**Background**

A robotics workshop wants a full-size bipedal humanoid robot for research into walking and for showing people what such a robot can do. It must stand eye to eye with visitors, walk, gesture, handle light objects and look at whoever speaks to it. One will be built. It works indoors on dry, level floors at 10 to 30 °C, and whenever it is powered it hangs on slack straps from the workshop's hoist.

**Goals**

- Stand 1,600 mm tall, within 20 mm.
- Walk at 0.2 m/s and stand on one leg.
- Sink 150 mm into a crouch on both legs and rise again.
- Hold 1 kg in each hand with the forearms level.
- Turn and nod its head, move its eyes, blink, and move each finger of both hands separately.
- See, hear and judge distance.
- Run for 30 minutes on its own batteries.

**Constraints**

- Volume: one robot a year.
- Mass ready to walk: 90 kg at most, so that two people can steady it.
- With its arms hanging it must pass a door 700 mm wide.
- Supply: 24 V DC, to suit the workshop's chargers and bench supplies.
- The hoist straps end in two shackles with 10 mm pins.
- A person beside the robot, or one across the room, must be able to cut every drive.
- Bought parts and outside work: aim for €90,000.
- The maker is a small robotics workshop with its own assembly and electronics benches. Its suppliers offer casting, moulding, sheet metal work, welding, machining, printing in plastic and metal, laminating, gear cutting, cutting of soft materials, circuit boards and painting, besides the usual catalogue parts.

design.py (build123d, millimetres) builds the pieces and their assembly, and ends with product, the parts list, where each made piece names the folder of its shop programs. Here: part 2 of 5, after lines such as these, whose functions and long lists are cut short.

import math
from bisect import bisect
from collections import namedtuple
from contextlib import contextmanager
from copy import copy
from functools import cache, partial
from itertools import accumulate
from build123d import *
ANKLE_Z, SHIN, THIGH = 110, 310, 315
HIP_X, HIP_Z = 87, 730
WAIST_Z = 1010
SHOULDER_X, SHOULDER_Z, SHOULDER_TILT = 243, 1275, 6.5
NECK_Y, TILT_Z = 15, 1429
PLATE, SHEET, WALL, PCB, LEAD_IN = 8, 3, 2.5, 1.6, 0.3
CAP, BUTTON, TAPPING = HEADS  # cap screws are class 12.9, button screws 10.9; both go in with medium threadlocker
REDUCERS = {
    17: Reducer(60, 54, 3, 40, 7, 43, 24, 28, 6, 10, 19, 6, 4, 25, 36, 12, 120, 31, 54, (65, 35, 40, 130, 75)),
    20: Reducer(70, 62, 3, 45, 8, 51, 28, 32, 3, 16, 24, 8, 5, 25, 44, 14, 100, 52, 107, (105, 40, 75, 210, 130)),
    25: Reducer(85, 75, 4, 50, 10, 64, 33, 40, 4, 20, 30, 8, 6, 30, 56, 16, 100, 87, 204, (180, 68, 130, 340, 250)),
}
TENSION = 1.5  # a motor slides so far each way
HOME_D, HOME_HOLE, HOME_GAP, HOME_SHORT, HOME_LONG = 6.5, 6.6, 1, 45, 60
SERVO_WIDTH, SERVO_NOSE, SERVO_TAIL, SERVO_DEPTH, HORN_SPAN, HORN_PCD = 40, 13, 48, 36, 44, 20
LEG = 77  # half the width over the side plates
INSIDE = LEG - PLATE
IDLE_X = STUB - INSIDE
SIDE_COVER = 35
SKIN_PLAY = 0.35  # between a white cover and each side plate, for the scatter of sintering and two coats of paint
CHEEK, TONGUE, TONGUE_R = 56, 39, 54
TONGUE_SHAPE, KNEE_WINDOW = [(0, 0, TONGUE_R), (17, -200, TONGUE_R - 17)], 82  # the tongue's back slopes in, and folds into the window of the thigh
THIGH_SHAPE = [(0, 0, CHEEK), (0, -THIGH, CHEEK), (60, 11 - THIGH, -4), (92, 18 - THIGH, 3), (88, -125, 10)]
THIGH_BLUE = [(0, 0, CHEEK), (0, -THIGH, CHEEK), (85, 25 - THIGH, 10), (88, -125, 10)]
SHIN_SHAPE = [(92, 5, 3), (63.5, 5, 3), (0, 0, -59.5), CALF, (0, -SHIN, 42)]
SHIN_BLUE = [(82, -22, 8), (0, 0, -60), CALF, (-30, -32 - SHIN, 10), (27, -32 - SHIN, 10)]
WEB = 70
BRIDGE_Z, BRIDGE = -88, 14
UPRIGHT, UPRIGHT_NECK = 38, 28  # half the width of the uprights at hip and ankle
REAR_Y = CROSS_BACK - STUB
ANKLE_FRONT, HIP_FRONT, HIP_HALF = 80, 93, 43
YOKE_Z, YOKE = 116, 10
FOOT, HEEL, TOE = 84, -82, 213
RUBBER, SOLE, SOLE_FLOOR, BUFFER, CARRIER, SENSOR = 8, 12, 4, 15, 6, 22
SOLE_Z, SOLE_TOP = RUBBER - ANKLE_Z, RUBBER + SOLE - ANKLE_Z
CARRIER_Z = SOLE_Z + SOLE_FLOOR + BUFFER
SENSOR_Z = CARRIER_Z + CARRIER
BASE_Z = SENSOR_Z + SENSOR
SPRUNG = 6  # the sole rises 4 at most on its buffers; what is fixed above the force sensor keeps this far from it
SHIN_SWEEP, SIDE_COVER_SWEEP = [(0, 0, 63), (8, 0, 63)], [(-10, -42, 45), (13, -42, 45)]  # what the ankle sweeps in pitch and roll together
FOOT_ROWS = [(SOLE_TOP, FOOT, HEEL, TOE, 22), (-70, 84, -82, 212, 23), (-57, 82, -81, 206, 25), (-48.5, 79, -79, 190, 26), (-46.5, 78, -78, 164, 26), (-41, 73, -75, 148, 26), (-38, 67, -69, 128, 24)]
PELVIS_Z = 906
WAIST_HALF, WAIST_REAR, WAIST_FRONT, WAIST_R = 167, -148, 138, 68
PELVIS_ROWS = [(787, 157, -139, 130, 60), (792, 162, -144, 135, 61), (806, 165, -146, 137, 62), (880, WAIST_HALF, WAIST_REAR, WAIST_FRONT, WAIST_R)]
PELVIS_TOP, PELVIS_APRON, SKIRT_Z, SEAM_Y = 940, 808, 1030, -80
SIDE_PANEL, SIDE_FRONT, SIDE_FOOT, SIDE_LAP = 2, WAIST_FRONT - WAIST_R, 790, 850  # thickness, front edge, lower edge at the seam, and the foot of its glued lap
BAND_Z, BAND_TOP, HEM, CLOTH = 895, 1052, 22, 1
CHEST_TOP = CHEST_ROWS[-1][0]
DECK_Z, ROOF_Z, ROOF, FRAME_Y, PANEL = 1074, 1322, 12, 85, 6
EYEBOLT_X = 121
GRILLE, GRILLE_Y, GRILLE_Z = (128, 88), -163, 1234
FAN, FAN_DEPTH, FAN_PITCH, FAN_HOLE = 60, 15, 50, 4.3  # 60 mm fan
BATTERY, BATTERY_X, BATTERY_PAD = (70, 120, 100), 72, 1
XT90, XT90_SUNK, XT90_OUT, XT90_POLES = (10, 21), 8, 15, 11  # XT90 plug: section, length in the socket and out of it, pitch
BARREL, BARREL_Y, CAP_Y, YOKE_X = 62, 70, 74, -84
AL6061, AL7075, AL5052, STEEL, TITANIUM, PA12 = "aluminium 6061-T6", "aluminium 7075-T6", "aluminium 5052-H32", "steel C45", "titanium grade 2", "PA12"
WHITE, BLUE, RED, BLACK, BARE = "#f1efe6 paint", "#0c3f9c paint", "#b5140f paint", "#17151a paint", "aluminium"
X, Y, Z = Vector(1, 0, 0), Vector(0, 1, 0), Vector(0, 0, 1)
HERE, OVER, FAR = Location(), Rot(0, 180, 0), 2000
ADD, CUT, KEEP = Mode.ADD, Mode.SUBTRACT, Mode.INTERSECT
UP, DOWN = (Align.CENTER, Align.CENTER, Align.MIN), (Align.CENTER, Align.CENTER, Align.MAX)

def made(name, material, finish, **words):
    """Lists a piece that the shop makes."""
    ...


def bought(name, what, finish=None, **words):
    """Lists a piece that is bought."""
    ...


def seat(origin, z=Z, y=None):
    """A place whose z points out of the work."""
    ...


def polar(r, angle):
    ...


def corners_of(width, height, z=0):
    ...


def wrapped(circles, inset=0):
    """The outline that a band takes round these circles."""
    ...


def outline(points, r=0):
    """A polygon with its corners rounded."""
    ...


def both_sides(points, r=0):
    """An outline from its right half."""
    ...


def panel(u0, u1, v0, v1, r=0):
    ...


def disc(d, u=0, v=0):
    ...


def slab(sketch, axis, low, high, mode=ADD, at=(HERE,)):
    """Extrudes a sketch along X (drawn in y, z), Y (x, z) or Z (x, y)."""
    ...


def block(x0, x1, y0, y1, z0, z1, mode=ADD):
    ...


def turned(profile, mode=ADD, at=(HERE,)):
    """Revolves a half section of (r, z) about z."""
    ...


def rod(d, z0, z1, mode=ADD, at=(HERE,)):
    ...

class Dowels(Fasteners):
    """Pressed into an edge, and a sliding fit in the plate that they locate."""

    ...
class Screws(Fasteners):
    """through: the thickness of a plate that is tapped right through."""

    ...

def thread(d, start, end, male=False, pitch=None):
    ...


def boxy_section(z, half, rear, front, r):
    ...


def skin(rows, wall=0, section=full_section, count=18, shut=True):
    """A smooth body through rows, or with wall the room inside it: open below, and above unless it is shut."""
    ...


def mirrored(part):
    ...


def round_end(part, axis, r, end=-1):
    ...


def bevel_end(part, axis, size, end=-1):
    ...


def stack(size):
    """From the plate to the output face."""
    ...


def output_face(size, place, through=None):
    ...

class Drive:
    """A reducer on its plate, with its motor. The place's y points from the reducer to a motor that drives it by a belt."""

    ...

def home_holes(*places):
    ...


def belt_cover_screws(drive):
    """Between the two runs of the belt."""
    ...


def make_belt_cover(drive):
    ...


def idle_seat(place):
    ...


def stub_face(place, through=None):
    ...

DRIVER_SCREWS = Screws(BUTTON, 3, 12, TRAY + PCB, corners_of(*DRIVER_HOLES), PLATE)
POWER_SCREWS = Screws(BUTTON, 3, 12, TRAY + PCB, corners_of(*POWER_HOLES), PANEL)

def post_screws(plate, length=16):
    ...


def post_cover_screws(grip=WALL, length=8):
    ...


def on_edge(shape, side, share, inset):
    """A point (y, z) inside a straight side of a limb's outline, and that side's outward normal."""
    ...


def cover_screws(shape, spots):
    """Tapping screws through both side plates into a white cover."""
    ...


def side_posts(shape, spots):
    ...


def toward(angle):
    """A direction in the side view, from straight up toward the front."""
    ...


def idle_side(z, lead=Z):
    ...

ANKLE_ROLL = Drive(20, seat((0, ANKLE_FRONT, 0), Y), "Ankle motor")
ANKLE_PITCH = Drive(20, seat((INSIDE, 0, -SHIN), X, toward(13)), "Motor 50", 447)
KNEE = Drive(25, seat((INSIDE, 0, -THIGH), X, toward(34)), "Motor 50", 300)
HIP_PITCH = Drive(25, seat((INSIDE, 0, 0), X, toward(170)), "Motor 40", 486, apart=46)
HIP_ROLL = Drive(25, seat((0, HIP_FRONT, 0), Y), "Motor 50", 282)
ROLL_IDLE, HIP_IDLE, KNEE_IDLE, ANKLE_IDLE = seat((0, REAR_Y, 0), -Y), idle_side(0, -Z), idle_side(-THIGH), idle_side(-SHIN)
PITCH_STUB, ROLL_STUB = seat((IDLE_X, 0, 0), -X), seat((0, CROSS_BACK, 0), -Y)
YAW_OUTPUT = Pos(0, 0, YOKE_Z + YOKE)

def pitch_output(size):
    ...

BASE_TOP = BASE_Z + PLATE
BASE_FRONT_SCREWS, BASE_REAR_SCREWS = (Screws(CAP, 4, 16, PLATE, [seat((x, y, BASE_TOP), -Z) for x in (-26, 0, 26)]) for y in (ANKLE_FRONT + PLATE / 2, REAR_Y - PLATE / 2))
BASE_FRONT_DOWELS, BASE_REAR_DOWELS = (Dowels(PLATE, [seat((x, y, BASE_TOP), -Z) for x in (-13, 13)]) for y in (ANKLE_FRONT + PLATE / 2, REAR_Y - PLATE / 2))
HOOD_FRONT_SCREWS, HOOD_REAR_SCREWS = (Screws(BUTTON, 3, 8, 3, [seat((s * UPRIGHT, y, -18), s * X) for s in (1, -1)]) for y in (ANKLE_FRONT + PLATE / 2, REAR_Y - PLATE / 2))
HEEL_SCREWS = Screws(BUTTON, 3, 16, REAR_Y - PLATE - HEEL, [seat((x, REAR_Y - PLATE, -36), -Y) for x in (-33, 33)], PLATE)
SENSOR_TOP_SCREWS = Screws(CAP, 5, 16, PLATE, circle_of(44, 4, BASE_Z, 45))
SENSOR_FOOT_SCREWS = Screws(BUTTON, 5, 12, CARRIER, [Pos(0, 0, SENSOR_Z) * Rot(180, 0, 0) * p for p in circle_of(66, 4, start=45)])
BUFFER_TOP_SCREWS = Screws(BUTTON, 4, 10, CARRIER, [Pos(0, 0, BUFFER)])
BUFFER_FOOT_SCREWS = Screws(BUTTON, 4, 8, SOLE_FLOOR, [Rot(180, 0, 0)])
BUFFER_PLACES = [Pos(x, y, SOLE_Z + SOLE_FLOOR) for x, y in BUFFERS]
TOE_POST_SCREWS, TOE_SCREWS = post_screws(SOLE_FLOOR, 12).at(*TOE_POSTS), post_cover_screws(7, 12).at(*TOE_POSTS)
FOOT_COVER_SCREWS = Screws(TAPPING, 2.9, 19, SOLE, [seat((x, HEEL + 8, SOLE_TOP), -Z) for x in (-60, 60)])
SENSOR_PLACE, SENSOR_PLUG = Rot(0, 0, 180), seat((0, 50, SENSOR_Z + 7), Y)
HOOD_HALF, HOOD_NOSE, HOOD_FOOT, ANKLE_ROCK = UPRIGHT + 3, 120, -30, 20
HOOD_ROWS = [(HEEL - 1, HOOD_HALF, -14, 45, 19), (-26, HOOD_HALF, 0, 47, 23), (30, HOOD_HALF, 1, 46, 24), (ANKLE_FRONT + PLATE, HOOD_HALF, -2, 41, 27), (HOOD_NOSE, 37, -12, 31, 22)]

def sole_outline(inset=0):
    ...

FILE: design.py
@made("Sole plate", AL6061, BLACK)
def make_sole_plate():
    with BuildPart() as plate:
        slab(sole_outline(), Z, SOLE_Z, SOLE_TOP)
        slab(panel(5 - FOOT, FOOT - 5, HEEL + 14, TOE - 5, 17), Z, SOLE_Z + SOLE_FLOOR, SOLE_TOP, CUT)
        for y0, y1 in ((-50, 45), (60, 175)):
            slab(panel(-34, 34, y0, y1, 12), Z, SOLE_Z, SOLE_TOP, CUT)
        BUFFER_FOOT_SCREWS.at(*BUFFER_PLACES).clear()
        TOE_POST_SCREWS.clear()
        FOOT_COVER_SCREWS.clear()
    return plate.part


@bought("Rubber buffer", "rubber buffer 20 x 15, M4 both ends, 70 Shore A", "black rubber", grams=12, threads=BUFFER_TOP_SCREWS.threads() + BUFFER_FOOT_SCREWS.threads())
def make_rubber_buffer():
    with BuildPart() as buffer:
        rod(20, 0, BUFFER)
        for screws in (BUFFER_TOP_SCREWS, BUFFER_FOOT_SCREWS):
            screws.ready_tapped()
    return buffer.part


@made("Sensor carrier", AL7075, BARE)
def make_sensor_carrier():
    with BuildPart() as plate:
        slab(both_sides([(63, -59), (63, -36), (44, -16), (44, 100), (63, 118), (63, 141)], 9), Z, CARRIER_Z, SENSOR_Z)
        slab(panel(-12, 12, 50, 122, 10), Z, CARRIER_Z, SENSOR_Z, CUT)
        rod(30, CARRIER_Z, SENSOR_Z, CUT)
        BUFFER_TOP_SCREWS.at(*BUFFER_PLACES).clear()
        SENSOR_FOOT_SCREWS.clear()
    return plate.part


@bought("Force sensor", "six-axis force sensor 80 x 22, 2000 N, 100 N m, 300% overload, 9 to 30 V, CAN", "stainless steel", grams=280, threads=SENSOR_TOP_SCREWS.threads() + SENSOR_FOOT_SCREWS.threads())
def make_force_sensor():
    with BuildPart() as sensor:
        turned([(0, SENSOR_Z), (40, SENSOR_Z), (40, BASE_Z - 3), (30, BASE_Z - 3), (30, BASE_Z), (0, BASE_Z)])
        for screws in (SENSOR_TOP_SCREWS, SENSOR_FOOT_SCREWS):
            screws.ready_tapped()
        rod(9, -12, 5, ADD, [SENSOR_PLUG])  # with its angled plug
    return sensor.part


@made("Ankle base", AL7075, BARE)
def make_ankle_base():
    rear, front = REAR_Y - PLATE, ANKLE_FRONT + PLATE
    with BuildPart() as plate:
        slab(both_sides([(UPRIGHT, rear), (UPRIGHT, -50), (25, -30), (25, 30), (UPRIGHT, 60), (UPRIGHT, front)], 3.5), Z, BASE_Z, BASE_TOP)
        slab(panel(-12, 12, 46, 68, 6.5), Z, BASE_Z, BASE_TOP, CUT)
        for screws in (BASE_FRONT_SCREWS, BASE_REAR_SCREWS, BASE_FRONT_DOWELS, BASE_REAR_DOWELS, SENSOR_TOP_SCREWS):
            screws.clear()
    return plate.part


@made("Ankle front plate", AL6061, BARE)
def make_ankle_front_plate():
    with BuildPart() as plate:
        slab(wrapped([(0, 0, UPRIGHT - 1), (-UPRIGHT + 4, -10, 4), (-UPRIGHT + 4, BASE_TOP - 10, 4), (UPRIGHT - 4, BASE_TOP - 10, 4), (UPRIGHT - 4, -10, 4)]), Y, ANKLE_FRONT, ANKLE_FRONT + PLATE)
        block(-FAR, FAR, -FAR, FAR, -FAR, BASE_TOP, CUT)
        ANKLE_ROLL.seats()
        BASE_FRONT_SCREWS.tap()
        BASE_FRONT_DOWELS.ream()
        HOOD_FRONT_SCREWS.tap()
    return plate.part


@made("Ankle rear plate", AL6061, BARE)
def make_ankle_rear_plate():
    with BuildPart() as plate:
        slab(both_sides([(UPRIGHT, BASE_TOP), (UPRIGHT, -11), (30, 14), (14, 31)], 2), Y, REAR_Y - PLATE, REAR_Y)
        idle_seat(ROLL_IDLE)
        BASE_REAR_DOWELS.ream()
        for screws in (BASE_REAR_SCREWS, HOOD_REAR_SCREWS, HEEL_SCREWS):
            screws.tap()
    return plate.part


@made("Heel block", PA12, BLACK)
def make_heel_block():
    with BuildPart() as heel:
        slab(panel(-43, 43, SOLE_TOP + SPRUNG, -31, 2), Y, HEEL, REAR_Y - PLATE)
        slab(panel(-39, 39, SOLE_TOP + SPRUNG + 3, -44, 3), Y, HEEL + 3, REAR_Y - PLATE, CUT)
        HEEL_SCREWS.clear()
    return heel.part


def hood_section(y, half, spring, high, crown, wall):
    rise = high - crown - spring
    flank = (half ** 2 + rise ** 2 - crown ** 2) / (2 * (half - crown))
    meet = Vector(0, high - crown) + Vector(flank - half, rise).normalized() * (crown - wall)
    with BuildSketch(mode=Mode.PRIVATE) as arch:
        with BuildLine():
            sides = Polyline(*((s * (half - wall), z) for s, z in ((-1, spring), (-1, HOOD_FOOT - 10), (1, HOOD_FOOT - 10), (1, spring))))
            TangentArc(sides @ 1, meet, tangent=(0, 1))
            ThreePointArc(meet, (0, high - wall), (-meet.X, meet.Y))
            TangentArc(sides @ 0, (-meet.X, meet.Y), tangent=(0, 1))
        make_face()
    return (Plane.XZ.offset(-y) * arch.sketch).face()


@made("Ankle hood right", PA12, BLUE)
def make_ankle_hood_right():
    rear, slot = HOOD_ROWS[0][0], lambda r, top=0: wrapped([(0, top, r), (0, -60, r)])
    sections = lambda wall: [hood_section(min(max(y, rear + 0.8 * wall), HOOD_NOSE - 0.8 * wall), *arch, wall) for y, *arch in HOOD_ROWS]
    with BuildPart() as hood:
        loft(sections(0))
        round_end(hood, Axis.Y, 2.5, 0)
        round_end(hood, Axis.Y, 2.5)
        with BuildPart(mode=CUT):
            loft(sections(WALL), ruled=True)
            HOOD_FRONT_SCREWS.boss(CUT)
            HOOD_REAR_SCREWS.boss(CUT)
        block(-FAR, FAR, -FAR, FAR, -FAR, HOOD_FOOT, CUT)
        slab(slot(20.5, 13), X, -FAR, -20, CUT)  # round the stub and the pitch reducer, as the foot rocks
        slab(slot(REDUCERS[20].od / 2 + 1.5), X, pitch_output(20).position.X - 1, FAR, CUT, [Rot(0, -k * ANKLE_ROCK / 2, 0) for k in range(3)])
        HOOD_FRONT_SCREWS.clear(2)
        HOOD_REAR_SCREWS.clear(2)
    return hood.part


@made("Ankle hood left", PA12, BLUE)
def make_ankle_hood_left():
    return mirrored(make_ankle_hood_right())


@made("Foot cover right", PA12, WHITE)
def make_foot_cover_right():
    with BuildPart() as room:
        add(skin(FOOT_ROWS, WALL, boxy_section, 16))
        TOE_SCREWS.boss(CUT, 20)
        rod(12, -40, 0, CUT, FOOT_COVER_SCREWS.places)
    with BuildPart() as cover:
        add(skin(FOOT_ROWS, 0, boxy_section, 16))
        slab(panel(-52, 52, 70, HOOD_NOSE + 15, 20), Z, -44, -32)  # the instep, round the hood
        round_end(cover, Axis.Z, 4)
        add(room.part, mode=CUT)
        slab(panel(-46, 46, HEEL - 20, HOOD_NOSE + 4, 6), Z, SOLE_TOP, 0, CUT)  # clear of heel block and hood as the sole rocks
        slab(panel(40, 53, -73, -30, 4), Z, SOLE_TOP, 0, CUT)  # the foot loom goes in beside the heel block
        slab(wrapped(SHIN_SWEEP), X, -FAR, FAR, CUT)
        slab(wrapped(SIDE_COVER_SWEEP), X, 0, FAR, CUT)  # under the shin's side cover
        TOE_SCREWS.clear(10)
        rod(3, 0, 20, CUT, [Pos(math.copysign(12, place.position.X), 0) * place for place in TOE_SCREWS.places])
        FOOT_COVER_SCREWS.tap()
    return cover.part


@made("Foot cover left", PA12, WHITE)
def make_foot_cover_left():
    return mirrored(make_foot_cover_right())


# ---------------------------------------------------------------- shin and thigh
WEB_SCREWS = Screws(BUTTON, 4, 16, PLATE, [seat((s * INSIDE, y, -PLATE / 2), s * X, Z) for s in (1, -1) for y in (-30, 30)])
WEB_DOWELS = Dowels(PLATE, [seat((s * INSIDE, 0, -PLATE / 2), s * X, Z) for s in (1, -1)])
SHIN_WEB, THIGH_WEB, THIGH_BRACE = seat((0, -36, -140), Y), seat((0, -42, -175), Y), seat((0, 80, -165), -Y)
THIGH_WEBS, WEB_DRIVER = (THIGH_WEB, THIGH_BRACE), Pos(23, 0)  # so far inward that every plug pulls out past the ends of the hip motors
SHIN_DRIVER, THIGH_DRIVER = SHIN_WEB * WEB_DRIVER, THIGH_WEB * WEB_DRIVER
BRIDGE_SCREWS = Screws(BUTTON, 6, 20, PLATE, [seat((s * INSIDE, y, BRIDGE_Z - BRIDGE / 2), s * X) for s in (1, -1) for y in (-19, 43)])
BRIDGE_DOWELS = Dowels(PLATE, [seat((s * INSIDE, 32, BRIDGE_Z - BRIDGE / 2), s * X) for s in (1, -1)])
KNEE_POST_SCREWS = Screws(CAP, 5, 25, BRIDGE, [seat((x, y, BRIDGE_Z), -Z) for x in (-11, 11) for y in (-15, 15)])
KNEE_COVER_SCREWS = Screws(BUTTON, 3, 8, WALL, [seat((x, TONGUE_R - WALL, BRIDGE_Z - BRIDGE / 2), Y) for x in (-25, 25)])
SHIN_FRONT_SCREWS, SHIN_REAR_SCREWS = cover_screws(SHIN_SHAPE, [(4, 0.3), (4, 0.88)]), cover_screws(SHIN_SHAPE, [(3, 0.06), (3, 0.7)])
THIGH_FRONT_SCREWS, THIGH_REAR_SCREWS = cover_screws(THIGH_SHAPE, [(3, 0.1), (4, 0.25)]), cover_screws(THIGH_SHAPE, [(0, 0.22), (0, 0.8)])
SHIN_POSTS = side_posts(SHIN_BLUE, [(2, 0.35), (2, 0.72), (4, 0.45), (4, 0.82)])
THIGH_POSTS = side_posts(THIGH_BLUE, [(0, 0.33), (0, 0.72), (2, 0.22), (2, 0.48)])
SHIN_POCKET = [(-24, -190), (40, -190), (27, -262), (-24, -262)]


@made("Leg web", AL6061, BARE)
def make_leg_web():
    with BuildPart() as web:
        block(-INSIDE, INSIDE, -WEB / 2, WEB / 2, -PLATE, 0)
        slab(panel(-48, 44, -16, 16, 8), Z, -PLATE, 0, CUT)
        WEB_SCREWS.tap()
        WEB_DOWELS.ream()
        DRIVER_SCREWS.at(WEB_DRIVER).tap()
    return web.part


@made("Shin bridge", AL6061, BARE)
def make_shin_bridge():
    with BuildPart() as bridge:
        slab(both_sides([(28, -34.5), (41, -26), (INSIDE, -26), (INSIDE, TONGUE_R - WALL)]), Z, BRIDGE_Z - BRIDGE, BRIDGE_Z)
        for s in (1, -1):
            slab(panel(*sorted((s * 34, s * 58)), -11, 25, 8), Z, BRIDGE_Z - BRIDGE, BRIDGE_Z, CUT)
        slab(panel(-17, 17, 28, 45, 8), Z, BRIDGE_Z - BRIDGE, BRIDGE_Z, CUT)
        BRIDGE_SCREWS.tap()
        BRIDGE_DOWELS.ream()
        KNEE_COVER_SCREWS.tap()
        KNEE_POST_SCREWS.clear()
    return bridge.part


def joint_post(foot, toe=22):
    """A block that carries a size 25 reducer on one side and a stub on the other."""
    slab(wrapped([(0, 0, 23), (-22, foot + 1, 1), (toe, foot + 1, 1)]), X, IDLE_X, pitch_output(25).position.X)
    output_face(25, pitch_output(25))
    stub_face(PITCH_STUB)


@made("Knee post", AL7075, BARE)
def make_knee_post():
    with BuildPart() as post:
        joint_post(BRIDGE_Z)
        slab(panel(-14, 14, BRIDGE_Z + 19, -25, 8.5), X, -FAR, FAR, CUT)
        KNEE_POST_SCREWS.tap()
    return post.part


@made("Knee cover", PA12, WHITE)
def make_knee_cover():
    """Its rear leg is shut in between the bridge and the shin's rear cover."""
    with BuildPart() as cover:
        slab(wrapped(TONGUE_SHAPE), X, -TONGUE, TONGUE)
        bevel_end(cover, Axis.X, 1.2, 0)
        bevel_end(cover, Axis.X, 1.2)
        slab(wrapped(TONGUE_SHAPE, WALL), X, WALL - TONGUE, TONGUE - WALL, CUT)
        slab(wrapped(TONGUE_SHAPE, 10), X, -FAR, FAR, CUT)
        slab(wrapped(TONGUE_SHAPE, WALL) & panel(-FAR, FAR, -FAR, BRIDGE_Z + 1), X, -FAR, FAR, CUT)
        block(-FAR, FAR, -FAR, FAR, -FAR, BRIDGE_Z - BRIDGE, CUT)
        block(-FAR, FAR, -FAR, 0.8 - TONGUE_R, -0.6, 0.6, CUT)  # the seam behind the knee
        KNEE_COVER_SCREWS.clear()
    return cover.part


@made("Shin outer plate right", AL7075, WHITE)
def make_shin_outer_plate_right():
    with BuildPart() as plate:
        slab(wrapped(SHIN_SHAPE), X, INSIDE, LEG)
        slab(outline(SHIN_POCKET, 10), X, INSIDE, LEG, CUT)
        ANKLE_PITCH.seats()
        for screws in (WEB_SCREWS.at(SHIN_WEB), WEB_DOWELS.at(SHIN_WEB), BRIDGE_SCREWS, BRIDGE_DOWELS, SHIN_FRONT_SCREWS, SHIN_REAR_SCREWS, post_screws(PLATE).at(*SHIN_POSTS)):
            screws.clear()
    return plate.part


@made("Shin outer plate left", AL7075, WHITE)
def make_shin_outer_plate_left():
    return mirrored(make_shin_outer_plate_right())


@made("Shin inner plate right", AL7075, WHITE)
def make_shin_inner_plate_right():
    with BuildPart() as plate:
        slab(wrapped(SHIN_SHAPE), X, -LEG, -INSIDE)
        slab(outline([(-27, -110), (60, -110), (30, -278), (-27, -278)], 10), X, WALL - LEG, -INSIDE, CUT)
        idle_seat(ANKLE_IDLE)
        for screws in (WEB_SCREWS.at(SHIN_WEB), WEB_DOWELS.at(SHIN_WEB), BRIDGE_SCREWS, BRIDGE_DOWELS, SHIN_FRONT_SCREWS, SHIN_REAR_SCREWS):
            screws.clear()
    return plate.part


@made("Shin inner plate left", AL7075, WHITE)
def make_shin_inner_plate_left():
    return mirrored(make_shin_inner_plate_right())


@made("Thigh outer plate right", AL7075, WHITE)
def make_thigh_outer_plate_right():
    with BuildPart() as plate:
        slab(wrapped(THIGH_SHAPE), X, INSIDE, LEG)
        slab(outline([(-24, -56), (48, -56), (72, -126), (-24, -134)], 10), X, INSIDE, LEG, CUT)
        slab(outline([(-34, -196), (22, -196), (22, -260), (-34, -260)], 10), X, INSIDE, LEG, CUT)
        HIP_PITCH.seats()
        KNEE.seats()
        for screws in (WEB_SCREWS.at(*THIGH_WEBS), WEB_DOWELS.at(*THIGH_WEBS), THIGH_FRONT_SCREWS, THIGH_REAR_SCREWS, post_screws(PLATE).at(*THIGH_POSTS)):
            screws.clear()
    return plate.part


@made("Thigh outer plate left", AL7075, WHITE)
def make_thigh_outer_plate_left():
    return mirrored(make_thigh_outer_plate_right())


@made("Thigh inner plate right", AL7075, WHITE)
def make_thigh_inner_plate_right():
    with BuildPart() as plate:
        slab(wrapped(THIGH_SHAPE), X, -LEG, -INSIDE)
        slab(outline([(-36, -32), (46, -32), (74, -115), (74, -283), (-36, -283)], 10), X, WALL - LEG, -INSIDE, CUT)
        idle_seat(HIP_IDLE)
        idle_seat(KNEE_IDLE)
        for screws in (WEB_SCREWS.at(*THIGH_WEBS), WEB_DOWELS.at(*THIGH_WEBS), THIGH_FRONT_SCREWS, THIGH_REAR_SCREWS):
            screws.clear()
    return plate.part


@made("Thigh inner plate left", AL7075, WHITE)
def make_thigh_inner_plate_left():
    return mirrored(make_thigh_inner_plate_right())


def limb_skin(shape, screws):
    """The white skin that slides in between a limb's side plates, with a boss for each screw."""
    slab(wrapped(shape), X, SKIN_PLAY - INSIDE, INSIDE - SKIN_PLAY)
    slab(wrapped(shape, WALL), X, -INSIDE, INSIDE, CUT)
    rod(9, -13, -SKIN_PLAY, ADD, screws.places)
    screws.tap()


SLANT_SKIN, SLANT_SIDE = Rot(40, 0, 0), Rot(0, 40, 0)  # the thigh's covers are longer than the powder bed is deep


def slanted(part, slant):
    with BuildPart() as laid:
        add(slant * part)
    return laid.part


def thigh_skin(screws, way):
    limb_skin(THIGH_SHAPE, screws)
    for z, x in ((0, 50), (-THIGH, TONGUE + 2)):
        for s in (1, -1):
            slab(disc(2 * CHEEK - 2, 0, z) - disc(90, 0, z), X, *sorted((s * x, s * (x + WALL))))
    block(-59, 59, -FAR, FAR, 38, FAR, CUT)  # for the hip's roll motor
    block(-FAR, FAR, *sorted((way * 0.2, -way * FAR)), -FAR, FAR, CUT)


@made("Thigh front cover", PA12, WHITE)
def make_thigh_front_cover():
    with BuildPart() as cover:
        thigh_skin(THIGH_FRONT_SCREWS, 1)
        slab(both_sides([(53, -109), (55, -60), (55, 90)], 10), Y, 0, FAR, CUT)  # room for the hip's cap at full pitch and some roll
        block(-TONGUE - 2, TONGUE + 2, 0, 60, -FAR, 40 - THIGH, CUT)
    return slanted(cover.part, SLANT_SKIN)


@made("Thigh rear cover", PA12, WHITE)
def make_thigh_rear_cover():
    top, low, half, groove = -94, -226, 63, 0.8
    with BuildPart() as cover:
        thigh_skin(THIGH_REAR_SCREWS, -1)
        slab(both_sides([(36, -82), (50, -58), (50, 90)], 12), Y, -FAR, 0, CUT)
        slab(panel(-65, 65, -50, -28, 8) & both_sides([(36, -82), (72, -28), (72, 0)]), Y, -FAR, -CHEEK + WALL, CUT)
        block(-TONGUE - 2, TONGUE + 2, -FAR, 0, -FAR, KNEE_WINDOW - THIGH, CUT)
        for x in (-half, -45, -15, 15, 45, half):
            block(x - 0.6, x + 0.6, -FAR, groove - CHEEK, low, top, CUT)
        for z in (top, low):
            block(-half - 0.6, half + 0.6, -FAR, groove - CHEEK, z - 0.6, z + 0.6, CUT)
        rod(3, -WALL, 0, CUT, [seat((x, -CHEEK, z), -Y) for x, z in ((-30, -175), (0, -175), (30, -175), (-38, -219), (0, -219), (38, -219))])
    return slanted(cover.part, SLANT_SKIN)


@made("Shin front cover", PA12, WHITE)
def make_shin_front_cover():
    with BuildPart() as cover:
        limb_skin(SHIN_SHAPE, SHIN_FRONT_SCREWS)
        block(-FAR, FAR, -FAR, 20.2, -FAR, FAR, CUT)
        block(-TONGUE - 1, TONGUE + 1, 0, TONGUE_R + 1, -120, FAR, CUT)
        slab(both_sides([(66, -SHIN - 60), (66, 12 - SHIN), (44, 120 - SHIN)], 14), Y, 0, FAR, CUT)
        block(-FAR, FAR, -FAR, FAR, -FAR, 16 - SHIN, CUT)
    return cover.part


VENT_AT, VENT_OUT = on_edge(SHIN_SHAPE, 3, 0.3, 0)
SHIN_VENT = seat((0, *VENT_AT), VENT_OUT)


@made("Shin rear cover", PA12, WHITE)
def make_shin_rear_cover():
    with BuildPart() as cover:
        limb_skin(SHIN_SHAPE, SHIN_REAR_SCREWS)
        block(-FAR, FAR, 19.8, FAR, -FAR, FAR, CUT)
        slab(wrapped(TONGUE_SHAPE, -0.5) & panel(-FAR, FAR, BRIDGE_Z - BRIDGE - 1, FAR), X, -TONGUE - 1, TONGUE + 1, CUT)
        slab(both_sides([(66, -SHIN - 60), (66, 12 - SHIN), (44, 108 - SHIN)], 14), Y, -FAR, FAR, CUT)
        block(-FAR, FAR, -FAR, FAR, -FAR, 16 - SHIN, CUT)
        rod(20.1, -5, 5, CUT, [SHIN_VENT])
    return cover.part


@bought("Vent plug", "vent plug for a 20 mm hole, with mesh", "#a9a69a plastic", material="PA6", grams=2)
def make_vent_plug():
    with BuildPart() as plug:
        turned([(8, -5), (10, -5), (10, 0), (12, 0), (11.5, 1), (0, 1), (0, 0), (8, 0)])
    return plug.part


def make_side_cover(shape, posts):
    with BuildPart() as cover:
        slab(wrapped(shape), X, LEG, LEG + SIDE_COVER)
        round_end(cover, Axis.X, 6)
        with BuildPart(mode=CUT) as room:
            slab(wrapped(shape, WALL), X, LEG, LEG + SIDE_COVER - WALL)
            bevel_end(room, Axis.X, WALL)
        post_cover_screws().at(*posts).clear()
    return cover.part


@made("Thigh side cover right", PA12, BLUE)
def make_thigh_side_cover_right():
    return slanted(make_side_cover(THIGH_BLUE, THIGH_POSTS), SLANT_SIDE)


@made("Thigh side cover left", PA12, BLUE)
def make_thigh_side_cover_left():
    return mirrored(make_thigh_side_cover_right())


@made("Shin side cover right", PA12, BLUE)
def make_shin_side_cover_right():
    return make_side_cover(SHIN_BLUE, SHIN_POSTS)


@made("Shin side cover left", PA12, BLUE)
def make_shin_side_cover_left():
    return mirrored(make_shin_side_cover_right())


# ---------------------------------------------------------------- hip yoke
YOKE_FRONT_SCREWS = Screws(CAP, 4, 20, YOKE, [Pos(x, HIP_FRONT + PLATE / 2, YOKE_Z) for x in (-22, 0, 22)])
YOKE_REAR_SCREWS = Screws(CAP, 4, 20, YOKE, [Pos(x, REAR_Y - PLATE / 2, YOKE_Z) for x in (-24, 0, 24)])
YOKE_FRONT_DOWELS, YOKE_REAR_DOWELS = (Dowels(YOKE, [Pos(x, y, YOKE_Z) for x in (-11, 11)]) for y in (HIP_FRONT + PLATE / 2, REAR_Y - PLATE / 2))
HIP_FRONT_SCREWS = Screws(BUTTON, 3, 8, 2, [seat((s * HIP_HALF, HIP_FRONT + PLATE / 2, 30), s * X) for s in (1, -1)])
HIP_REAR_SCREWS = Screws(BUTTON, 3, 8, 3, [seat((s * UPRIGHT, REAR_Y - PLATE / 2, 30), s * X) for s in (1, -1)])


def hanger(top, half):
    return wrapped([(0, 0, half), (0, top + 100, half)]) & panel(-FAR, FAR, -FAR, top)


@made("Hip front plate", AL7075, BARE)
def make_hip_front_plate():
    with BuildPart() as plate:
        slab(hanger(YOKE_Z, HIP_HALF), Y, HIP_FRONT, HIP_FRONT + PLATE)
        slab(both_sides([(HIP_HALF + 1, -FAR), (HIP_HALF + 1, 38), (UPRIGHT_NECK, 52), (UPRIGHT_NECK, FAR)], 8), Y, -FAR, FAR, KEEP)
        HIP_ROLL.seats()
        YOKE_FRONT_SCREWS.tap()
        YOKE_FRONT_DOWELS.ream()
        HIP_FRONT_SCREWS.tap()
    return plate.part


@made("Hip rear plate", AL7075, BARE)
def make_hip_rear_plate():
    with BuildPart() as plate:
        slab(hanger(YOKE_Z, UPRIGHT), Y, REAR_Y - PLATE, REAR_Y)
        slab(panel(-22, 22, 38, 96, 10), Y, REAR_Y - PLATE, REAR_Y, CUT)
        idle_seat(ROLL_IDLE)
        YOKE_REAR_SCREWS.tap()
        YOKE_REAR_DOWELS.ream()
        HIP_REAR_SCREWS.tap()
    return plate.part


@made("Hip yoke", AL7075, BARE)
def make_hip_yoke():
    with BuildPart() as plate:
        slab(both_sides([(UPRIGHT, REAR_Y - PLATE), (UPRIGHT, 30), (UPRIGHT_NECK, HIP_FRONT + PLATE)], 2), Z, YOKE_Z, YOKE_Z + YOKE)
        slab(panel(-14, 14, 52, 80, 8), Z, YOKE_Z, YOKE_Z + YOKE, CUT)
        output_face(HIP_YAW.size, YAW_OUTPUT, YOKE)
        for screws in (YOKE_FRONT_SCREWS, YOKE_REAR_SCREWS, YOKE_FRONT_DOWELS, YOKE_REAR_DOWELS):
            screws.clear()
    return plate.part


@made("Hip front cap", PA12, BLUE)
def make_hip_front_cap():
    """It rises to the pelvis shell."""
    rim, back, face, top = 60, HIP_FRONT + PLATE + 3, HIP_FRONT + 26.5, PELVIS_APRON - HIP_Z - 2
    pulley = HIP_ROLL.motors[0].position.Z + TENSION

    def form(side, wall):
        with BuildPart(mode=Mode.PRIVATE) as hood:
            slab(wrapped([(0, 30, 21.5), (0, pulley, 14.2)], wall), Y, back, face - wall)
            bevel_end(hood, Axis.Y, 2.5) if wall else round_end(hood, Axis.Y, 5)
        with BuildPart(mode=Mode.PRIVATE) as body:
            slab(hanger(top + 30, HIP_HALF + side), Y, rim, face - wall)
            bevel_end(body, Axis.Y, 6) if wall else round_end(body, Axis.Y, 9)
            block(-FAR, FAR, -FAR, FAR, top - wall, FAR, CUT)
            add(hood.part)
        return body.part

    with BuildPart() as cap:
        add(form(HIP_FRONT_SCREWS.grip, 0))
        add(form(0, 1.5), mode=CUT)
        block(-UPRIGHT_NECK - 1.5, UPRIGHT_NECK + 1.5, -FAR, back, 40, FAR, CUT)
        HIP_FRONT_SCREWS.clear()
    return cap.part


@made("Hip rear cap", PA12, BLUE)
def make_hip_rear_cap():
    rim, face, top = REAR_Y + 2, REAR_Y - 18, 70
    with BuildPart() as cap:
        slab(hanger(top + 30, UPRIGHT + HIP_REAR_SCREWS.grip), Y, face, rim)
        round_end(cap, Axis.Y, 9, 0)
        with BuildPart(mode=CUT) as room:
            slab(hanger(top + 30, UPRIGHT), Y, face + WALL, rim)
            bevel_end(room, Axis.Y, 4.5, 0)
        block(-FAR, FAR, -FAR, FAR, top, FAR, CUT)
        HIP_REAR_SCREWS.clear()
    return cap.part


# ================================================================ pelvis and waist
PELVIS_FACE = PELVIS_Z + PLATE
# The yaw drives are sized by their bearings, which alone carry a leg or the upper body: 156 N m of tilt, against 110 in walking.
HIP_YAW, LEFT_YAW = (Drive(25, seat((s * HIP_X, 0, PELVIS_Z), Z, Vector(*polar(1, 270 - s * 19))), "Motor 40", 339) for s in (1, -1))
WAIST_YAW = Drive(25, seat((0, 0, PELVIS_FACE), -Z, -Y), "Motor 40", 339)
WAIST_PITCH = Drive(25, seat((INSIDE, 0, WAIST_Z), X, toward(68)), "Motor 50", 282)
HIP_HOME, LEFT_HOME, WAIST_HOME = HIP_YAW.home((UPRIGHT, 27)), LEFT_YAW.home((-UPRIGHT, 27)), WAIST_YAW.home((IDLE_X, 34))
WAIST_OUTPUT = Pos(0, 0, -WAIST_Z) * WAIST_YAW.output
PELVIS_REAR, PELVIS_FRONT, STAY_X, STAY_Z = -140, 126, 80, PELVIS_APRON + 12
PELVIS_DRIVER = Pos(52, 88, PELVIS_FACE) * Rot(0, 0, 180)
PELVIS_DRIVERS = [PELVIS_DRIVER, Pos(-2 * PELVIS_DRIVER.position.X, 0) * PELVIS_DRIVER]
PELVIS_SHELL_SCREWS = Screws(BUTTON, 3, 12, 5, [seat((x, PELVIS_REAR, PELVIS_Z + PLATE / 2), -Y) for x in (-22, 22)])
STAY_SCREWS = Screws(BUTTON, 3, 10, SHEET, [seat((x, PELVIS_FRONT, PELVIS_Z + PLATE / 2), Y) for x in (-7, 7)])
STAY_SHELL_SCREWS = Screws(BUTTON, 3, 8, 5, [seat((0, PELVIS_FRONT + SHEET, STAY_Z), Y)], SHEET)
GUARD_SCREWS = Screws(BUTTON, 3, 8, 2, [seat((0, 50, PELVIS_Z), -Z), *(seat((x, -94, PELVIS_Z), -Z) for x in (-25, 25))], PLATE)
STAYS = [Pos(STAY_X, 0, 0), Pos(-STAY_X, 0, 0)]
BAND_SCREWS = Screws(TAPPING, 2.9, 9.5, 2 * CLOTH, [seat((0, WAIST_FRONT, BAND_TOP - HEM / 2), Y)])


@made("Pelvis plate", AL7075, BARE)
def make_pelvis_plate():
    with BuildPart() as plate:
        slab(both_sides([(76, PELVIS_REAR), (133, -25), (133, 40), (100, PELVIS_FRONT)], 10), Z, PELVIS_Z, PELVIS_FACE)
        for drive in (HIP_YAW, LEFT_YAW, WAIST_YAW):
            drive.seats()
        home_holes(HIP_HOME, LEFT_HOME, WAIST_HOME, Pos(-10, 18, -HOME_LONG) * Pos(WAIST_HOME.position))  # the last is for a lead
        slab(panel(-30, 30, -16, 16, 8), Z, -PLATE, 0, CUT, PELVIS_DRIVERS)
        slab(panel(-12, 12, -22, 22, 10), Z, PELVIS_Z, PELVIS_FACE, CUT, [Pos(x, -64) for x in (-35, 35)])  # for the leg looms
        for screws in (DRIVER_SCREWS.at(*PELVIS_DRIVERS), PELVIS_SHELL_SCREWS, STAY_SCREWS.at(*STAYS), GUARD_SCREWS, belt_cover_screws(HIP_YAW).at(HIP_YAW.place, LEFT_YAW.place)):
            screws.tap()
    return plate.part

@made("Belt guard", PA12, "black plastic")
def make_belt_guard():  # over the waist's belt, which fingers reach from between the legs
    motor, floor, wall = WAIST_YAW.motors[0].position.Y, PELVIS_Z - 28, 1.5
    with BuildPart() as guard:
        rod(9, 0, GUARD_SCREWS.grip, ADD, GUARD_SCREWS.places)
        slab(panel(-25, 25, -98.5, -89.5) + panel(-4.5, 4.5, 0, GUARD_SCREWS.places[0].position.Y), Z, PELVIS_Z - GUARD_SCREWS.grip, PELVIS_Z)
        for inset, mode in ((0, ADD), (wall, CUT)):
            slab(disc(86 - 2 * inset) + wrapped([(0, 0, 27.5), (0, motor, 14)], inset) + disc(40 - 2 * inset, 0, motor), Z, floor + inset, PELVIS_Z, mode)
        GUARD_SCREWS.clear()
    return guard.part


@made("Yaw belt cover", PA12, "black plastic")
def make_yaw_belt_cover():
    return make_belt_cover(HIP_YAW)


@made("Waist belt cover", PA12, "black plastic")
def make_waist_belt_cover():
    return make_belt_cover(WAIST_PITCH)


@made("Shell stay", AL5052, BARE)
def make_shell_stay():
    with BuildPart() as stay:
        slab(both_sides([(7, STAY_Z - 7), (13, PELVIS_FACE + 2)], 3), Y, PELVIS_FRONT, PELVIS_FRONT + SHEET)
        STAY_SCREWS.clear()
        STAY_SHELL_SCREWS.tap()
    return stay.part


def waist_outline(grow=0):
    return panel(-WAIST_HALF - grow, WAIST_HALF + grow, WAIST_REAR - grow, WAIST_FRONT + grow, WAIST_R + grow)


@cache
def pelvis_shell():
    top, neck, lap, screws = PELVIS_ROWS[-1][0], BAND_Z - 1, WAIST_HALF - SIDE_PANEL, (PELVIS_SHELL_SCREWS, STAY_SHELL_SCREWS.at(*STAYS))
    with BuildPart() as room:
        add(skin(PELVIS_ROWS, WALL, boxy_section, 10, False))
        slab(waist_outline(-WALL - 0.1), Z, top, neck - WALL)
        slab(waist_outline(-WALL - CLOTH), Z, top, PELVIS_TOP)
        for group in screws:
            group.boss(CUT)
        for s in (1, -1):
            block(*sorted((s * (lap - WALL), s * FAR)), SEAM_Y + 0.3, SIDE_FRONT + 4, SIDE_LAP, BAND_Z + 2, CUT)
    with BuildPart() as shell:
        add(skin(PELVIS_ROWS, 0, boxy_section, 10))
        slab(waist_outline(), Z, top, neck)
        slab(waist_outline(-CLOTH), Z, neck, PELVIS_TOP)  # the band hangs free round this
        add(room.part, mode=CUT)
        slab(panel(SEAM_Y - 0.3, SIDE_FRONT, HIP_Z, SIDE_LAP) + panel(0, FAR, HIP_Z, PELVIS_APRON), X, -FAR, FAR, CUT)  # over the thighs
        for s in (1, -1):
            block(*sorted((s * lap, s * FAR)), SEAM_Y - 0.3, SIDE_FRONT, HIP_Z, neck, CUT)  # the side panels lie flush
        for group in screws:
            group.clear(10)
    return shell.part


def portion(whole, rear, front):
    with BuildPart() as part:
        add(whole)
        block(-FAR, FAR, rear, front, -FAR, FAR, KEEP)
    return part.part


@made("Pelvis front shell", PA12, WHITE)
def make_pelvis_front_shell():
    return portion(pelvis_shell(), SEAM_Y + 0.3, FAR)


@made("Pelvis rear shell", PA12, WHITE)
def make_pelvis_rear_shell():
    return portion(pelvis_shell(), -FAR, SEAM_Y - 0.3)


@made("Pelvis side panel", "rubber", "#f1efe6 rubber")
def make_pelvis_side_panel():  # soft, so that the thigh folds it in when the leg swings out
    rear, front, top = SEAM_Y + 0.3, SIDE_FRONT - 0.5, BAND_Z - 1.5
    with BuildPart() as side:
        slab(outline([(rear, SIDE_FOOT), (front, PELVIS_APRON), (front, top), (rear, top)], 2), X, -SIDE_PANEL / 2, SIDE_PANEL / 2)
    return side.part


def make_cloth_ring(grow, high):
    with BuildPart() as ring:
        slab(waist_outline(grow + CLOTH), Z, 0, high)
        slab(waist_outline(grow), Z, 0, high, CUT)
        block(-0.5, 0.5, -FAR, 0, 0, high, CUT)
        rod(3.4, -5, 5, CUT, [seat((0, WAIST_FRONT, high - HEM / 2), Y)])
    return ring.part


@made("Waist band", "fabric", "#e4dfc8 fabric")
def make_waist_band():
    return make_cloth_ring(0, BAND_TOP - BAND_Z)


@made("Band hem", "fabric", "#f0ecd8 fabric")
def make_band_hem():
    return make_cloth_ring(CLOTH, HEM)


@made("Band tape", "fabric", "#f0ecd8 fabric")
def make_band_tape():
    with BuildPart() as tape:
        slab(panel(-8, 8, BAND_Z + HEM + 0.5, BAND_TOP - HEM - 0.5, 1), Y, WAIST_REAR - 2 * CLOTH, WAIST_REAR - CLOTH)
    return tape.part


@made("Waist post", AL7075, BARE)
def make_waist_post():
    with BuildPart() as post:
        joint_post(WAIST_OUTPUT.position.Z, 50)  # the long toe passes over the home switch
        output_face(WAIST_YAW.size, WAIST_OUTPUT)
    return post.part


DECK_SCREWS = Screws(CAP, 4, 12, PLATE - 4.5, [Pos(s * (LEG - PLATE / 2), y, DECK_Z) for s in (1, -1) for y in (-48, -16, 16, 48)])
DECK_DOWELS = Dowels(PLATE, [Pos(s * (LEG - PLATE / 2), y, DECK_Z) for s in (1, -1) for y in (-32, 32)])
WAIST_IDLE = idle_side(WAIST_Z)


@made("Waist drive plate", AL7075, BARE)
def make_waist_drive_plate():
    motor = WAIST_PITCH.motors[0].position
    with BuildPart() as plate:
        slab(wrapped([(0, WAIST_Z, 46), (motor.Y, motor.Z, 27), (76, DECK_Z - 1, 1), (-58, DECK_Z - 1, 1)]), X, INSIDE, LEG)
        WAIST_PITCH.seats()
        belt_cover_screws(WAIST_PITCH).at(WAIST_PITCH.place).tap()
        DECK_SCREWS.tap()
        DECK_DOWELS.ream()
    return plate.part


@made("Waist idle plate", AL7075, BARE)
def make_waist_idle_plate():
    with BuildPart() as plate:
        slab(wrapped([(0, WAIST_Z, 28), (58, DECK_Z - 1, 1), (-58, DECK_Z - 1, 1)]), X, -LEG, -INSIDE)
        idle_seat(WAIST_IDLE)
        DECK_SCREWS.tap()
        DECK_DOWELS.ream()
    return plate.part


# ================================================================ torso
FAN_HOLES = corners_of(FAN_PITCH, FAN_PITCH)[::3]  # two opposite corners take screws
TILTED = Rot(0, -SHOULDER_TILT, 0)
SHOULDER = Pos(SHOULDER_X, 0, SHOULDER_Z) * TILTED  # x runs along the pitch axis
FLANK_X = YOKE_X - stack(17)
FLANK_DRIVE, SHOULDER_PITCH = (Drive(17, frame * seat((FLANK_X, 0, 0), -X), "Shoulder motor") for frame in (HERE, SHOULDER))
FLANK_HOMES = [FLANK_DRIVE.home((0, s, 1)) for s in (1, -1)]  # one plate serves both sides; the switch stands in the front hole
DECK_TOP, ROOF_TOP, DECK_HALF, FLANK_LOW, FLANK_HIGH = DECK_Z + PLATE, ROOF_Z + ROOF, 140, -70, 54
FLANK_SCREWS = Screws(CAP, 4, 16, PANEL, [seat((FLANK_X - PLATE / 2, s * FRAME_Y, z), s * Y) for s in (1, -1) for z in (-58, -8, 42)])
FRAME_DECK_SCREWS = Screws(CAP, 4, 16, PANEL, [seat((x, s * FRAME_Y, DECK_Z + PLATE / 2), s * Y) for s in (1, -1) for x in (-125, -40, 40, 125)])
FRAME_ROOF_SCREWS = Screws(CAP, 5, 20, PANEL, [seat((x, s * FRAME_Y, ROOF_Z + ROOF / 2), s * Y) for s in (1, -1) for x in (-96, -60, 60, 96)])
CHEST_SCREWS = Screws(BUTTON, 3, 12, 6, [seat((x, FRAME_Y + PANEL, SKIRT_Z + 12), Y) for x in (-114, 114)], PANEL)
BACK_SCREWS = CHEST_SCREWS.at(Rot(0, 0, 180))
BACK_TOP_SCREWS = Screws(BUTTON, 3, 16, 8, [Pos(x, -FRAME_Y - PANEL / 2, ROOF_TOP) for x in (-36, 36)])
CHEST_TOP_SCREWS = Screws(BUTTON, 3, 16, 8, [Pos(x, FRAME_Y + PANEL / 2, ROOF_TOP) for x in (-112, 112)])  # beside the head
FLANK_TOP_SCREWS = Screws(BUTTON, 3, 16, 8, [Pos(x, -55, ROOF_TOP) for x in (-100, 100)], ROOF)
FLANK_SHELL_SCREWS = Screws(BUTTON, 3, 12, 5, [seat((s * DECK_HALF, -45, DECK_Z + PLATE / 2), s * X) for s in (1, -1)])
COLLAR_SCREWS = Screws(CAP, 3, 45, CHEST_TOP + WALL - ROOF_TOP, [Pos(x, NECK_Y + y, ROOF_TOP) for x in (-44, 44) for y in (-32, 32)], ROOF)
# These boards face forward, outside the frame: with the chest shell off, a hand reaches every plug and blade fuse.
CHEST_DRIVERS = [seat((s * 82, FRAME_Y + PANEL, 1248), Y, -X) for s in (1, -1)]  # for the waist, for the shoulders
POWER_PLACE = seat((0, FRAME_Y + PANEL, 1140), Y)
CONVERTERS = [seat((s * 42, FRAME_Y, 1292), -Y) for s in (1, -1)]
CONVERTER_SCREWS = Screws(BUTTON, 3, 8, 3, [Pos(x, 0) for x in (-33, 33)], PANEL)
# The back fans blow in. Their air crosses the rear plate above the two boards and beside them, and leaves at the shoulders and the waist.
COMPUTERS = [seat((0, -FRAME_Y - PANEL, 1178), -Y), seat((0, -FRAME_Y, 1188), Y)]
COOLER = Pos(0, 10, 26)  # the top of a main board's heat sink, which carries a fan of its own
COOLER_SCREWS = Screws(BUTTON, 4, 20, FAN_DEPTH, FAN_HOLES).at(COOLER)
ITX, ITX_HOLES = 170, [(6.35, 10.16), (163.83, 33.02), (6.35, 165.1), (163.83, 165.1)]  # Mini-ITX, from the corner at the sockets' edge
COMPUTER_SCREWS = Screws(BUTTON, 3, 12, 6.6, [Pos(ITX / 2 - u, v - ITX / 2) for u, v in ITX_HOLES], PANEL)
BATTERIES = [Pos(s * BATTERY_X, 4, DECK_TOP) * Rot(0, 0, 90 - 90 * s) for s in (1, -1)]
BATTERY_SOCKET = seat((BATTERY[0] / 2, 30, 70), X)  # in the face that looks out of the frame's open side
BATTERY_PLUGS = [place * Pos(0, 0, BATTERY_PAD) * BATTERY_SOCKET for place in BATTERIES]
# A strap's inner foot lies under a stop and its outer foot is screwed down: with the arm raised sideways, the plug pulled and that screw out, battery and strap slide out to the side.
STRAP, STRAP_FOOT, STRAP_WIDTH, STRAP_REACH = 1.5, 16, 24, BATTERY[0] / 2 + 11
STRAP_SCREWS = Screws(BUTTON, 4, 8, STRAP, [Pos(STRAP_REACH, 0)], PLATE)
STOP, STOP_SCREWS = (48, 9, 10), Screws(BUTTON, 3, 16, 10, [Pos(x, 0) for x in (-18, 18)], PLATE)
BATTERY_STOPS = [place * Pos(0, s * (BATTERY[1] + STOP[1] + 0.4) / 2) for place in BATTERIES for s in (1, -1)] + [place * Pos(-STRAP_REACH, 0) * Rot(0, 0, 90) for place in BATTERIES]
CHARGE_PLACE = seat((109, -71, DECK_Z), -Z)
CONTACTOR, IMU, FUSE = Pos(0, 42, DECK_TOP), Pos(0, -22, DECK_TOP), Pos(0, -54, ROOF_Z) * Rot(0, 180, 0)
CONTACTOR_SCREWS, IMU_SCREWS = (Screws(BUTTON, 3, 10, 3, [Pos(0, -span), Pos(0, span)], PLATE) for span in (27, 18))
FUSE_SCREWS = Screws(BUTTON, 3, 10, 3, [Pos(-30, 0), Pos(30, 0)])
CHARGE_FUSE, RADIO, ROOF_UNIT_SCREWS = Pos(0, -72, ROOF_TOP), Pos(0, -48, ROOF_TOP), Screws(BUTTON, 3, 8, 3, [Pos(x, 0) for x in (-22, 22)])
SERVO_CONVERTER, RESISTOR = (seat((s * 117, 0, DECK_Z), -Z, X) for s in (-1, 1))  # the deck is their heat sink
UNDER_DECK_SCREWS = Screws(BUTTON, 3, 8, 3, CONVERTER_SCREWS.places, PLATE)
PAN_SERVO = Pos(0, NECK_Y, ROOF_TOP + SERVO_DEPTH / 2)
SERVO_CORNERS = [(x, y) for x in (-16, 16) for y in (4 - SERVO_TAIL, SERVO_NOSE - 4)]
PAN_SCREWS = Screws(CAP, 2.5, 16, ROOF, [seat((x, y, -SERVO_DEPTH / 2), -Z) for x, y in SERVO_CORNERS]).at(PAN_SERVO)
EYEBOLTS = [Pos(s * EYEBOLT_X, 0, ROOF_TOP) for s in (1, -1)]


@made("Torso deck", AL6061, BARE)
def make_torso_deck():
    with BuildPart() as plate:
        block(-DECK_HALF, DECK_HALF, -FRAME_Y, FRAME_Y, DECK_Z, DECK_TOP)
        slab(panel(-34, 34, -74, -52, 10), Z, DECK_Z, DECK_TOP, CUT)  # for the looms
        for s in (1, -1):
            for x0, x1 in ((38, 60), (88, 108)):
                slab(panel(*sorted((s * x0, s * x1)), -40, 60, 9), Z, DECK_Z, DECK_TOP, CUT)
        rod(PANEL_FITS["Stop button"].d + 0.3, -PLATE, 0, CUT, [CHARGE_PLACE])
        DECK_SCREWS.clear(4.5)
        DECK_DOWELS.clear()
        UNDER_DECK_SCREWS.at(SERVO_CONVERTER, RESISTOR).tap()
        for screws in (FRAME_DECK_SCREWS, FLANK_SHELL_SCREWS, STRAP_SCREWS.at(*BATTERIES), STOP_SCREWS.at(*BATTERY_STOPS), CONTACTOR_SCREWS.at(CONTACTOR), IMU_SCREWS.at(IMU)):
            screws.tap()
    return plate.part


@made("Torso roof", AL6061, BARE)
def make_torso_roof():
    with BuildPart() as plate:
        slab(both_sides([(106, -FRAME_Y), (106, -40), (133, -12), (133, 12), (106, 40), (106, FRAME_Y)]), Z, ROOF_Z, ROOF_TOP)
        for s in (1, -1):
            slab(panel(*sorted((s * 56, s * 94)), -62, 62, 12), Z, ROOF_Z, ROOF_TOP, CUT)
        slab(panel(-26, 26, 38, 70, 10), Z, ROOF_Z, ROOF_TOP, CUT)  # for the head's loom
        rod(29, -FAR, 0, CUT, [PAN_SERVO])
        rod(8, -ROOF, 0, CUT, EYEBOLTS)
        PAN_SCREWS.clear()
        for screws in (FRAME_ROOF_SCREWS, COLLAR_SCREWS, FLANK_TOP_SCREWS, FUSE_SCREWS.at(FUSE), ROOF_UNIT_SCREWS.at(CHARGE_FUSE, RADIO)):
            screws.tap()
    return plate.part


def frame_panel(way):
    low, high = sorted((way * FRAME_Y, way * (FRAME_Y + PANEL)))
    slab(both_sides([(104, DECK_Z), (104, SKIRT_Z + 3), (124, SKIRT_Z + 3), (DECK_HALF, DECK_Z), (DECK_HALF - 4, 1190), (116, ROOF_TOP)], 2), Y, low, high)
    for s in (1, -1):
        slab(panel(*sorted((s * 100, s * 122)), 1098, 1198, 8), Y, low, high, CUT)
    for screws in (FLANK_SCREWS.at(SHOULDER, Rot(0, 0, 180) * SHOULDER), FRAME_DECK_SCREWS, FRAME_ROOF_SCREWS):
        screws.clear()


@made("Torso front plate", AL6061, BARE)
def make_torso_front_plate():
    with BuildPart() as plate:
        frame_panel(1)
        slab(panel(-30, 30, -18, 18, 8), Z, -PANEL, 0, CUT, CHEST_DRIVERS)
        slab(panel(-80, 80, -22, 22, 8), Z, -PANEL, 0, CUT, [POWER_PLACE])
        for x0, x1, z0, z1 in ((-46, 46, 1182, 1266), (-34, 34, 1087, 1101), (-86, -42, 1087, 1101), (42, 86, 1087, 1101)):
            slab(panel(x0, x1, z0, z1, 6), Y, FRAME_Y, FRAME_Y + PANEL, CUT)  # for the cables
        for screws in (Screws(BUTTON, 3, 12, DRIVER_SCREWS.grip, DRIVER_SCREWS.places, PANEL).at(*CHEST_DRIVERS), POWER_SCREWS.at(POWER_PLACE),
                       CONVERTER_SCREWS.at(*CONVERTERS), CHEST_SCREWS, CHEST_TOP_SCREWS):
            screws.tap()
    return plate.part


@made("Torso rear plate", AL6061, BARE)
def make_torso_rear_plate():
    with BuildPart() as plate:
        frame_panel(-1)
        for z0, z1 in ((1098, 1196), (1210, 1310)):
            slab(panel(-66, 66, z0, z1, 12), Y, -FRAME_Y - PANEL, -FRAME_Y, CUT)
        for s in (1, -1):
            slab(panel(*sorted((s * 88, s * 106)), 1216, 1304, 8), Y, -FRAME_Y - PANEL, -FRAME_Y, CUT)  # for the cables
        for screws in (COMPUTER_SCREWS.at(*COMPUTERS), BACK_SCREWS, BACK_TOP_SCREWS):
            screws.tap()
    return plate.part


@made("Flank plate", AL6061, BARE)
def make_flank_plate():
    with BuildPart() as plate:
        block(FLANK_X - PLATE, FLANK_X, -FRAME_Y, FRAME_Y, FLANK_LOW, FLANK_HIGH)
        for s in (1, -1):
            slab(panel(*sorted((s * 38, s * 66)), -56, 40, 10), X, FLANK_X - PLATE, FLANK_X, CUT)
        FLANK_DRIVE.seats()
        home_holes(*FLANK_HOMES)
        FLANK_SCREWS.tap()
    return plate.part


def bent(points, thickness, radius):
    """The section of a bent strip, from the corners of its inner face, which lies to the left of the way they run."""
    with BuildSketch(mode=Mode.PRIVATE) as strip:
        with BuildLine():
            ways = [(Vector(b) - Vector(a)).normalized() for a, b in zip(points, points[1:])]
            rights = [Vector(w.Y, -w.X) for w in ways]
            middle = [Vector(p) + (a + b) * (thickness / 2 / (1 + a.dot(b))) for p, a, b in zip(points, rights[:1] + rights, rights + rights[-1:])]
            FilletPolyline(*middle, radius=radius + thickness / 2)
        trace(line_width=thickness)
    return strip.sketch


@made("Battery strap", AL5052, BARE)
def make_battery_strap():
    x, high = BATTERY[0] / 2, BATTERY[2] + BATTERY_PAD
    with BuildPart() as strap:
        slab(bent([(x + STRAP_FOOT + STRAP, 0), (x, 0), (x, high), (-x, high), (-x, 0), (-x - STRAP_FOOT - STRAP, 0)], STRAP, STRAP), Y, -STRAP_WIDTH / 2, STRAP_WIDTH / 2)
        STRAP_SCREWS.clear()
    return strap.part


@made("Battery stop", PA12, "black plastic")
def make_battery_stop():
    with BuildPart() as stop:
        Box(*STOP, align=UP)
        fillet(stop.edges().filter_by(Axis.Z), 2)
        block(-STRAP_WIDTH / 2 - 0.5, STRAP_WIDTH / 2 + 0.5, -FAR, FAR, 0, STRAP + 0.3, CUT)
        STOP_SCREWS.clear()
    return stop.part


@made("Battery pad", "felt", "grey felt")
def make_battery_pad():
    with BuildPart() as pad:
        slab(panel(4 - BATTERY[0] / 2, BATTERY[0] / 2 - 4, -BATTERY[1] / 2, BATTERY[1] / 2, 3), Z, 0, BATTERY_PAD)
    return pad.part


def xt90_outline():
    """Its two bevels let it in one way round only."""
    w, h = XT90[0] / 2, XT90[1] / 2
    return both_sides([(w - 3, -h), (w, 3 - h), (w, h)])


@bought("Battery plug", "XT90 plug, shrouded, 90 A", "#e0b400 plastic", material="PA6", grams=8)
def make_battery_plug():
    with BuildPart() as plug:
        slab(xt90_outline(), Z, -XT90_SUNK, 0)
        slab(panel(-XT90[0] / 2 - 1, XT90[0] / 2 + 1, -XT90[1] / 2 - 1, XT90[1] / 2 + 1, 2), Z, 0, XT90_OUT)
        rod(6.4, -XT90_SUNK, XT90_OUT, CUT, [Pos(0, pole * XT90_POLES / 2) for pole in (1, -1)])  # for the contacts and their leads
    return plug.part


@bought("Battery", "lithium polymer battery in a hard ABS case, 12 V 16 Ah, 80 A, with protection and balancing circuit, and a sunk XT90 socket", "#2b4fa0 plastic", grams=1650)
def make_battery():
    with BuildPart() as pack:
        Box(*BATTERY, align=UP)
        fillet(pack.edges().filter_by(Axis.Y), 4)
        slab(xt90_outline(), Z, -XT90_SUNK, 0, CUT, [BATTERY_SOCKET])
    return pack.part


def make_module(size, flange, screws, studs=0):
    """A cased unit with two mounting ears."""
    with BuildPart() as unit:
        Box(*size, align=UP)
        fillet(unit.edges().filter_by(Axis.Z), 3)
        slab(panel(-flange[0] / 2, flange[0] / 2, -flange[1] / 2, flange[1] / 2, 3), Z, 0, screws.grip)
        if studs:
            rod(6, size[2], size[2] + 8, ADD, [Pos(-studs, 0), Pos(studs, 0)])
        screws.clear()
    return unit.part


bought("Contactor", "contactor 24 V coil, 100 A, with coil diode", "black plastic", grams=190)(partial(make_module, (36, 42, 52), (24, 62), CONTACTOR_SCREWS, 10))
bought("Inertial sensor", "inertial unit, three gyros and three accelerometers, 9 to 30 V, CAN", "#d06a10 plastic", grams=30)(partial(make_module, (30, 26, 16), (20, 44), IMU_SCREWS))
bought("Main fuse", "fuse holder with 80 A MIDI fuse", "black plastic", grams=35)(partial(make_module, (48, 22, 16), (68, 14), FUSE_SCREWS, 15))
bought("Charge fuse", "covered fuse holder with 10 A blade fuse", "black plastic", grams=14)(partial(make_module, (34, 16, 16), (52, 12), ROOF_UNIT_SCREWS))
bought("Radio stop", "radio stop receiver, 9 to 30 V, one contact 24 V 2 A that opens on a stop or a lost link", "#d8b010 plastic", grams=25)(partial(make_module, (36, 20, 16), (52, 12), ROOF_UNIT_SCREWS))
bought("Brake resistor", "aluminium-housed resistor 2 ohm 50 W, 1000 J, with a thermal switch that opens at 120 C", "#b8902c plastic", grams=32)(partial(make_module, (50, 16, 16), (74, 14), UNDER_DECK_SCREWS))
bought("Converter 12V", "DC converter 24 V to 12 V, 20 A", BARE, grams=170)(partial(make_module, (56, 44, 20), (74, 30), CONVERTER_SCREWS))
bought("Converter 5V", "DC converter 24 V to 5 V, 10 A", BARE, grams=130)(partial(make_module, (56, 44, 20), (74, 30), CONVERTER_SCREWS))


def make_computer(size, screws, sink, crown, fins, fan_screws=None):
    """A board on its four pillars, with heat sink, memory and sockets. crown: the middle of the heat sink's top."""
    w, h, top, (_, middle, high) = size[0] / 2, size[1] / 2, screws.grip, crown.position
    with BuildPart() as board:
        block(-w, w, -h, h, top - PCB, top)
        rod(6, 0, top, ADD, screws.places)
        block(-sink / 2, sink / 2, middle - sink / 2, middle + sink / 2, top, top + 3)
        with Locations(crown):
            with GridLocations((sink - 1) / (fins - 1), 0, fins, 1):
                Box(1, sink, high - top, align=DOWN)
        if fan_screws:
            slab(panel(-5, 5, -5, 5), Z, top - high, 0, ADD, fan_screws.places)
            fan_screws.ready_tapped()
        block(-0.7 * w, 0.7 * w, -h, 14 - h, top, top + 0.6 * (high - top))
        block(0.62 * w, 0.72 * w, -0.4 * h, 0.7 * h, top, top + 6)
        screws.clear()
    return board.part


bought("Main board", "Mini-ITX main board, dual core 2.6 GHz, 12 V 60 W, with heat sink for a 60 mm fan, four-channel CAN card, digital inputs and outputs, and wireless",
       "#1f6b3a plastic", grams=520, threads=COOLER_SCREWS.threads())(partial(make_computer, (ITX, ITX), COMPUTER_SCREWS, FAN, COOLER, 19, COOLER_SCREWS))


@bought("Lifting eye", "eye bolt DIN 580 M8", "zinc steel", material="steel C45", threads=[thread(8, (0, 0, 0), (0, 0, -13), True)])
def make_lifting_eye():
    with BuildPart() as eye:
        turned([(0, -13), (4, -13), (4, 0), (10, 0), (10, 3), (6, 7), (0, 7)])
        turned([(14 + u, v) for u, v in (polar(4, 22.5 + 45 * k) for k in range(8))], ADD, [seat((0, 0, 19), Y)])  # the round section
    return eye.part


# ---------------------------------------------------------------- chest and back
GRILLE_PLACE = seat((0, GRILLE_Y, GRILLE_Z), -Y)
GRILLE_SCREWS = Screws(TAPPING, 2.9, 9.5, 2, corners_of(GRILLE[0] - 12, GRILLE[1] - 10))
FANS = [Pos(x, 0) for x in (-FAN / 2 - 0.5, FAN / 2 + 0.5)]
FAN_SCREWS = Screws(BUTTON, 4, 25, 2, FAN_HOLES)  # through grille and fan, into nuts
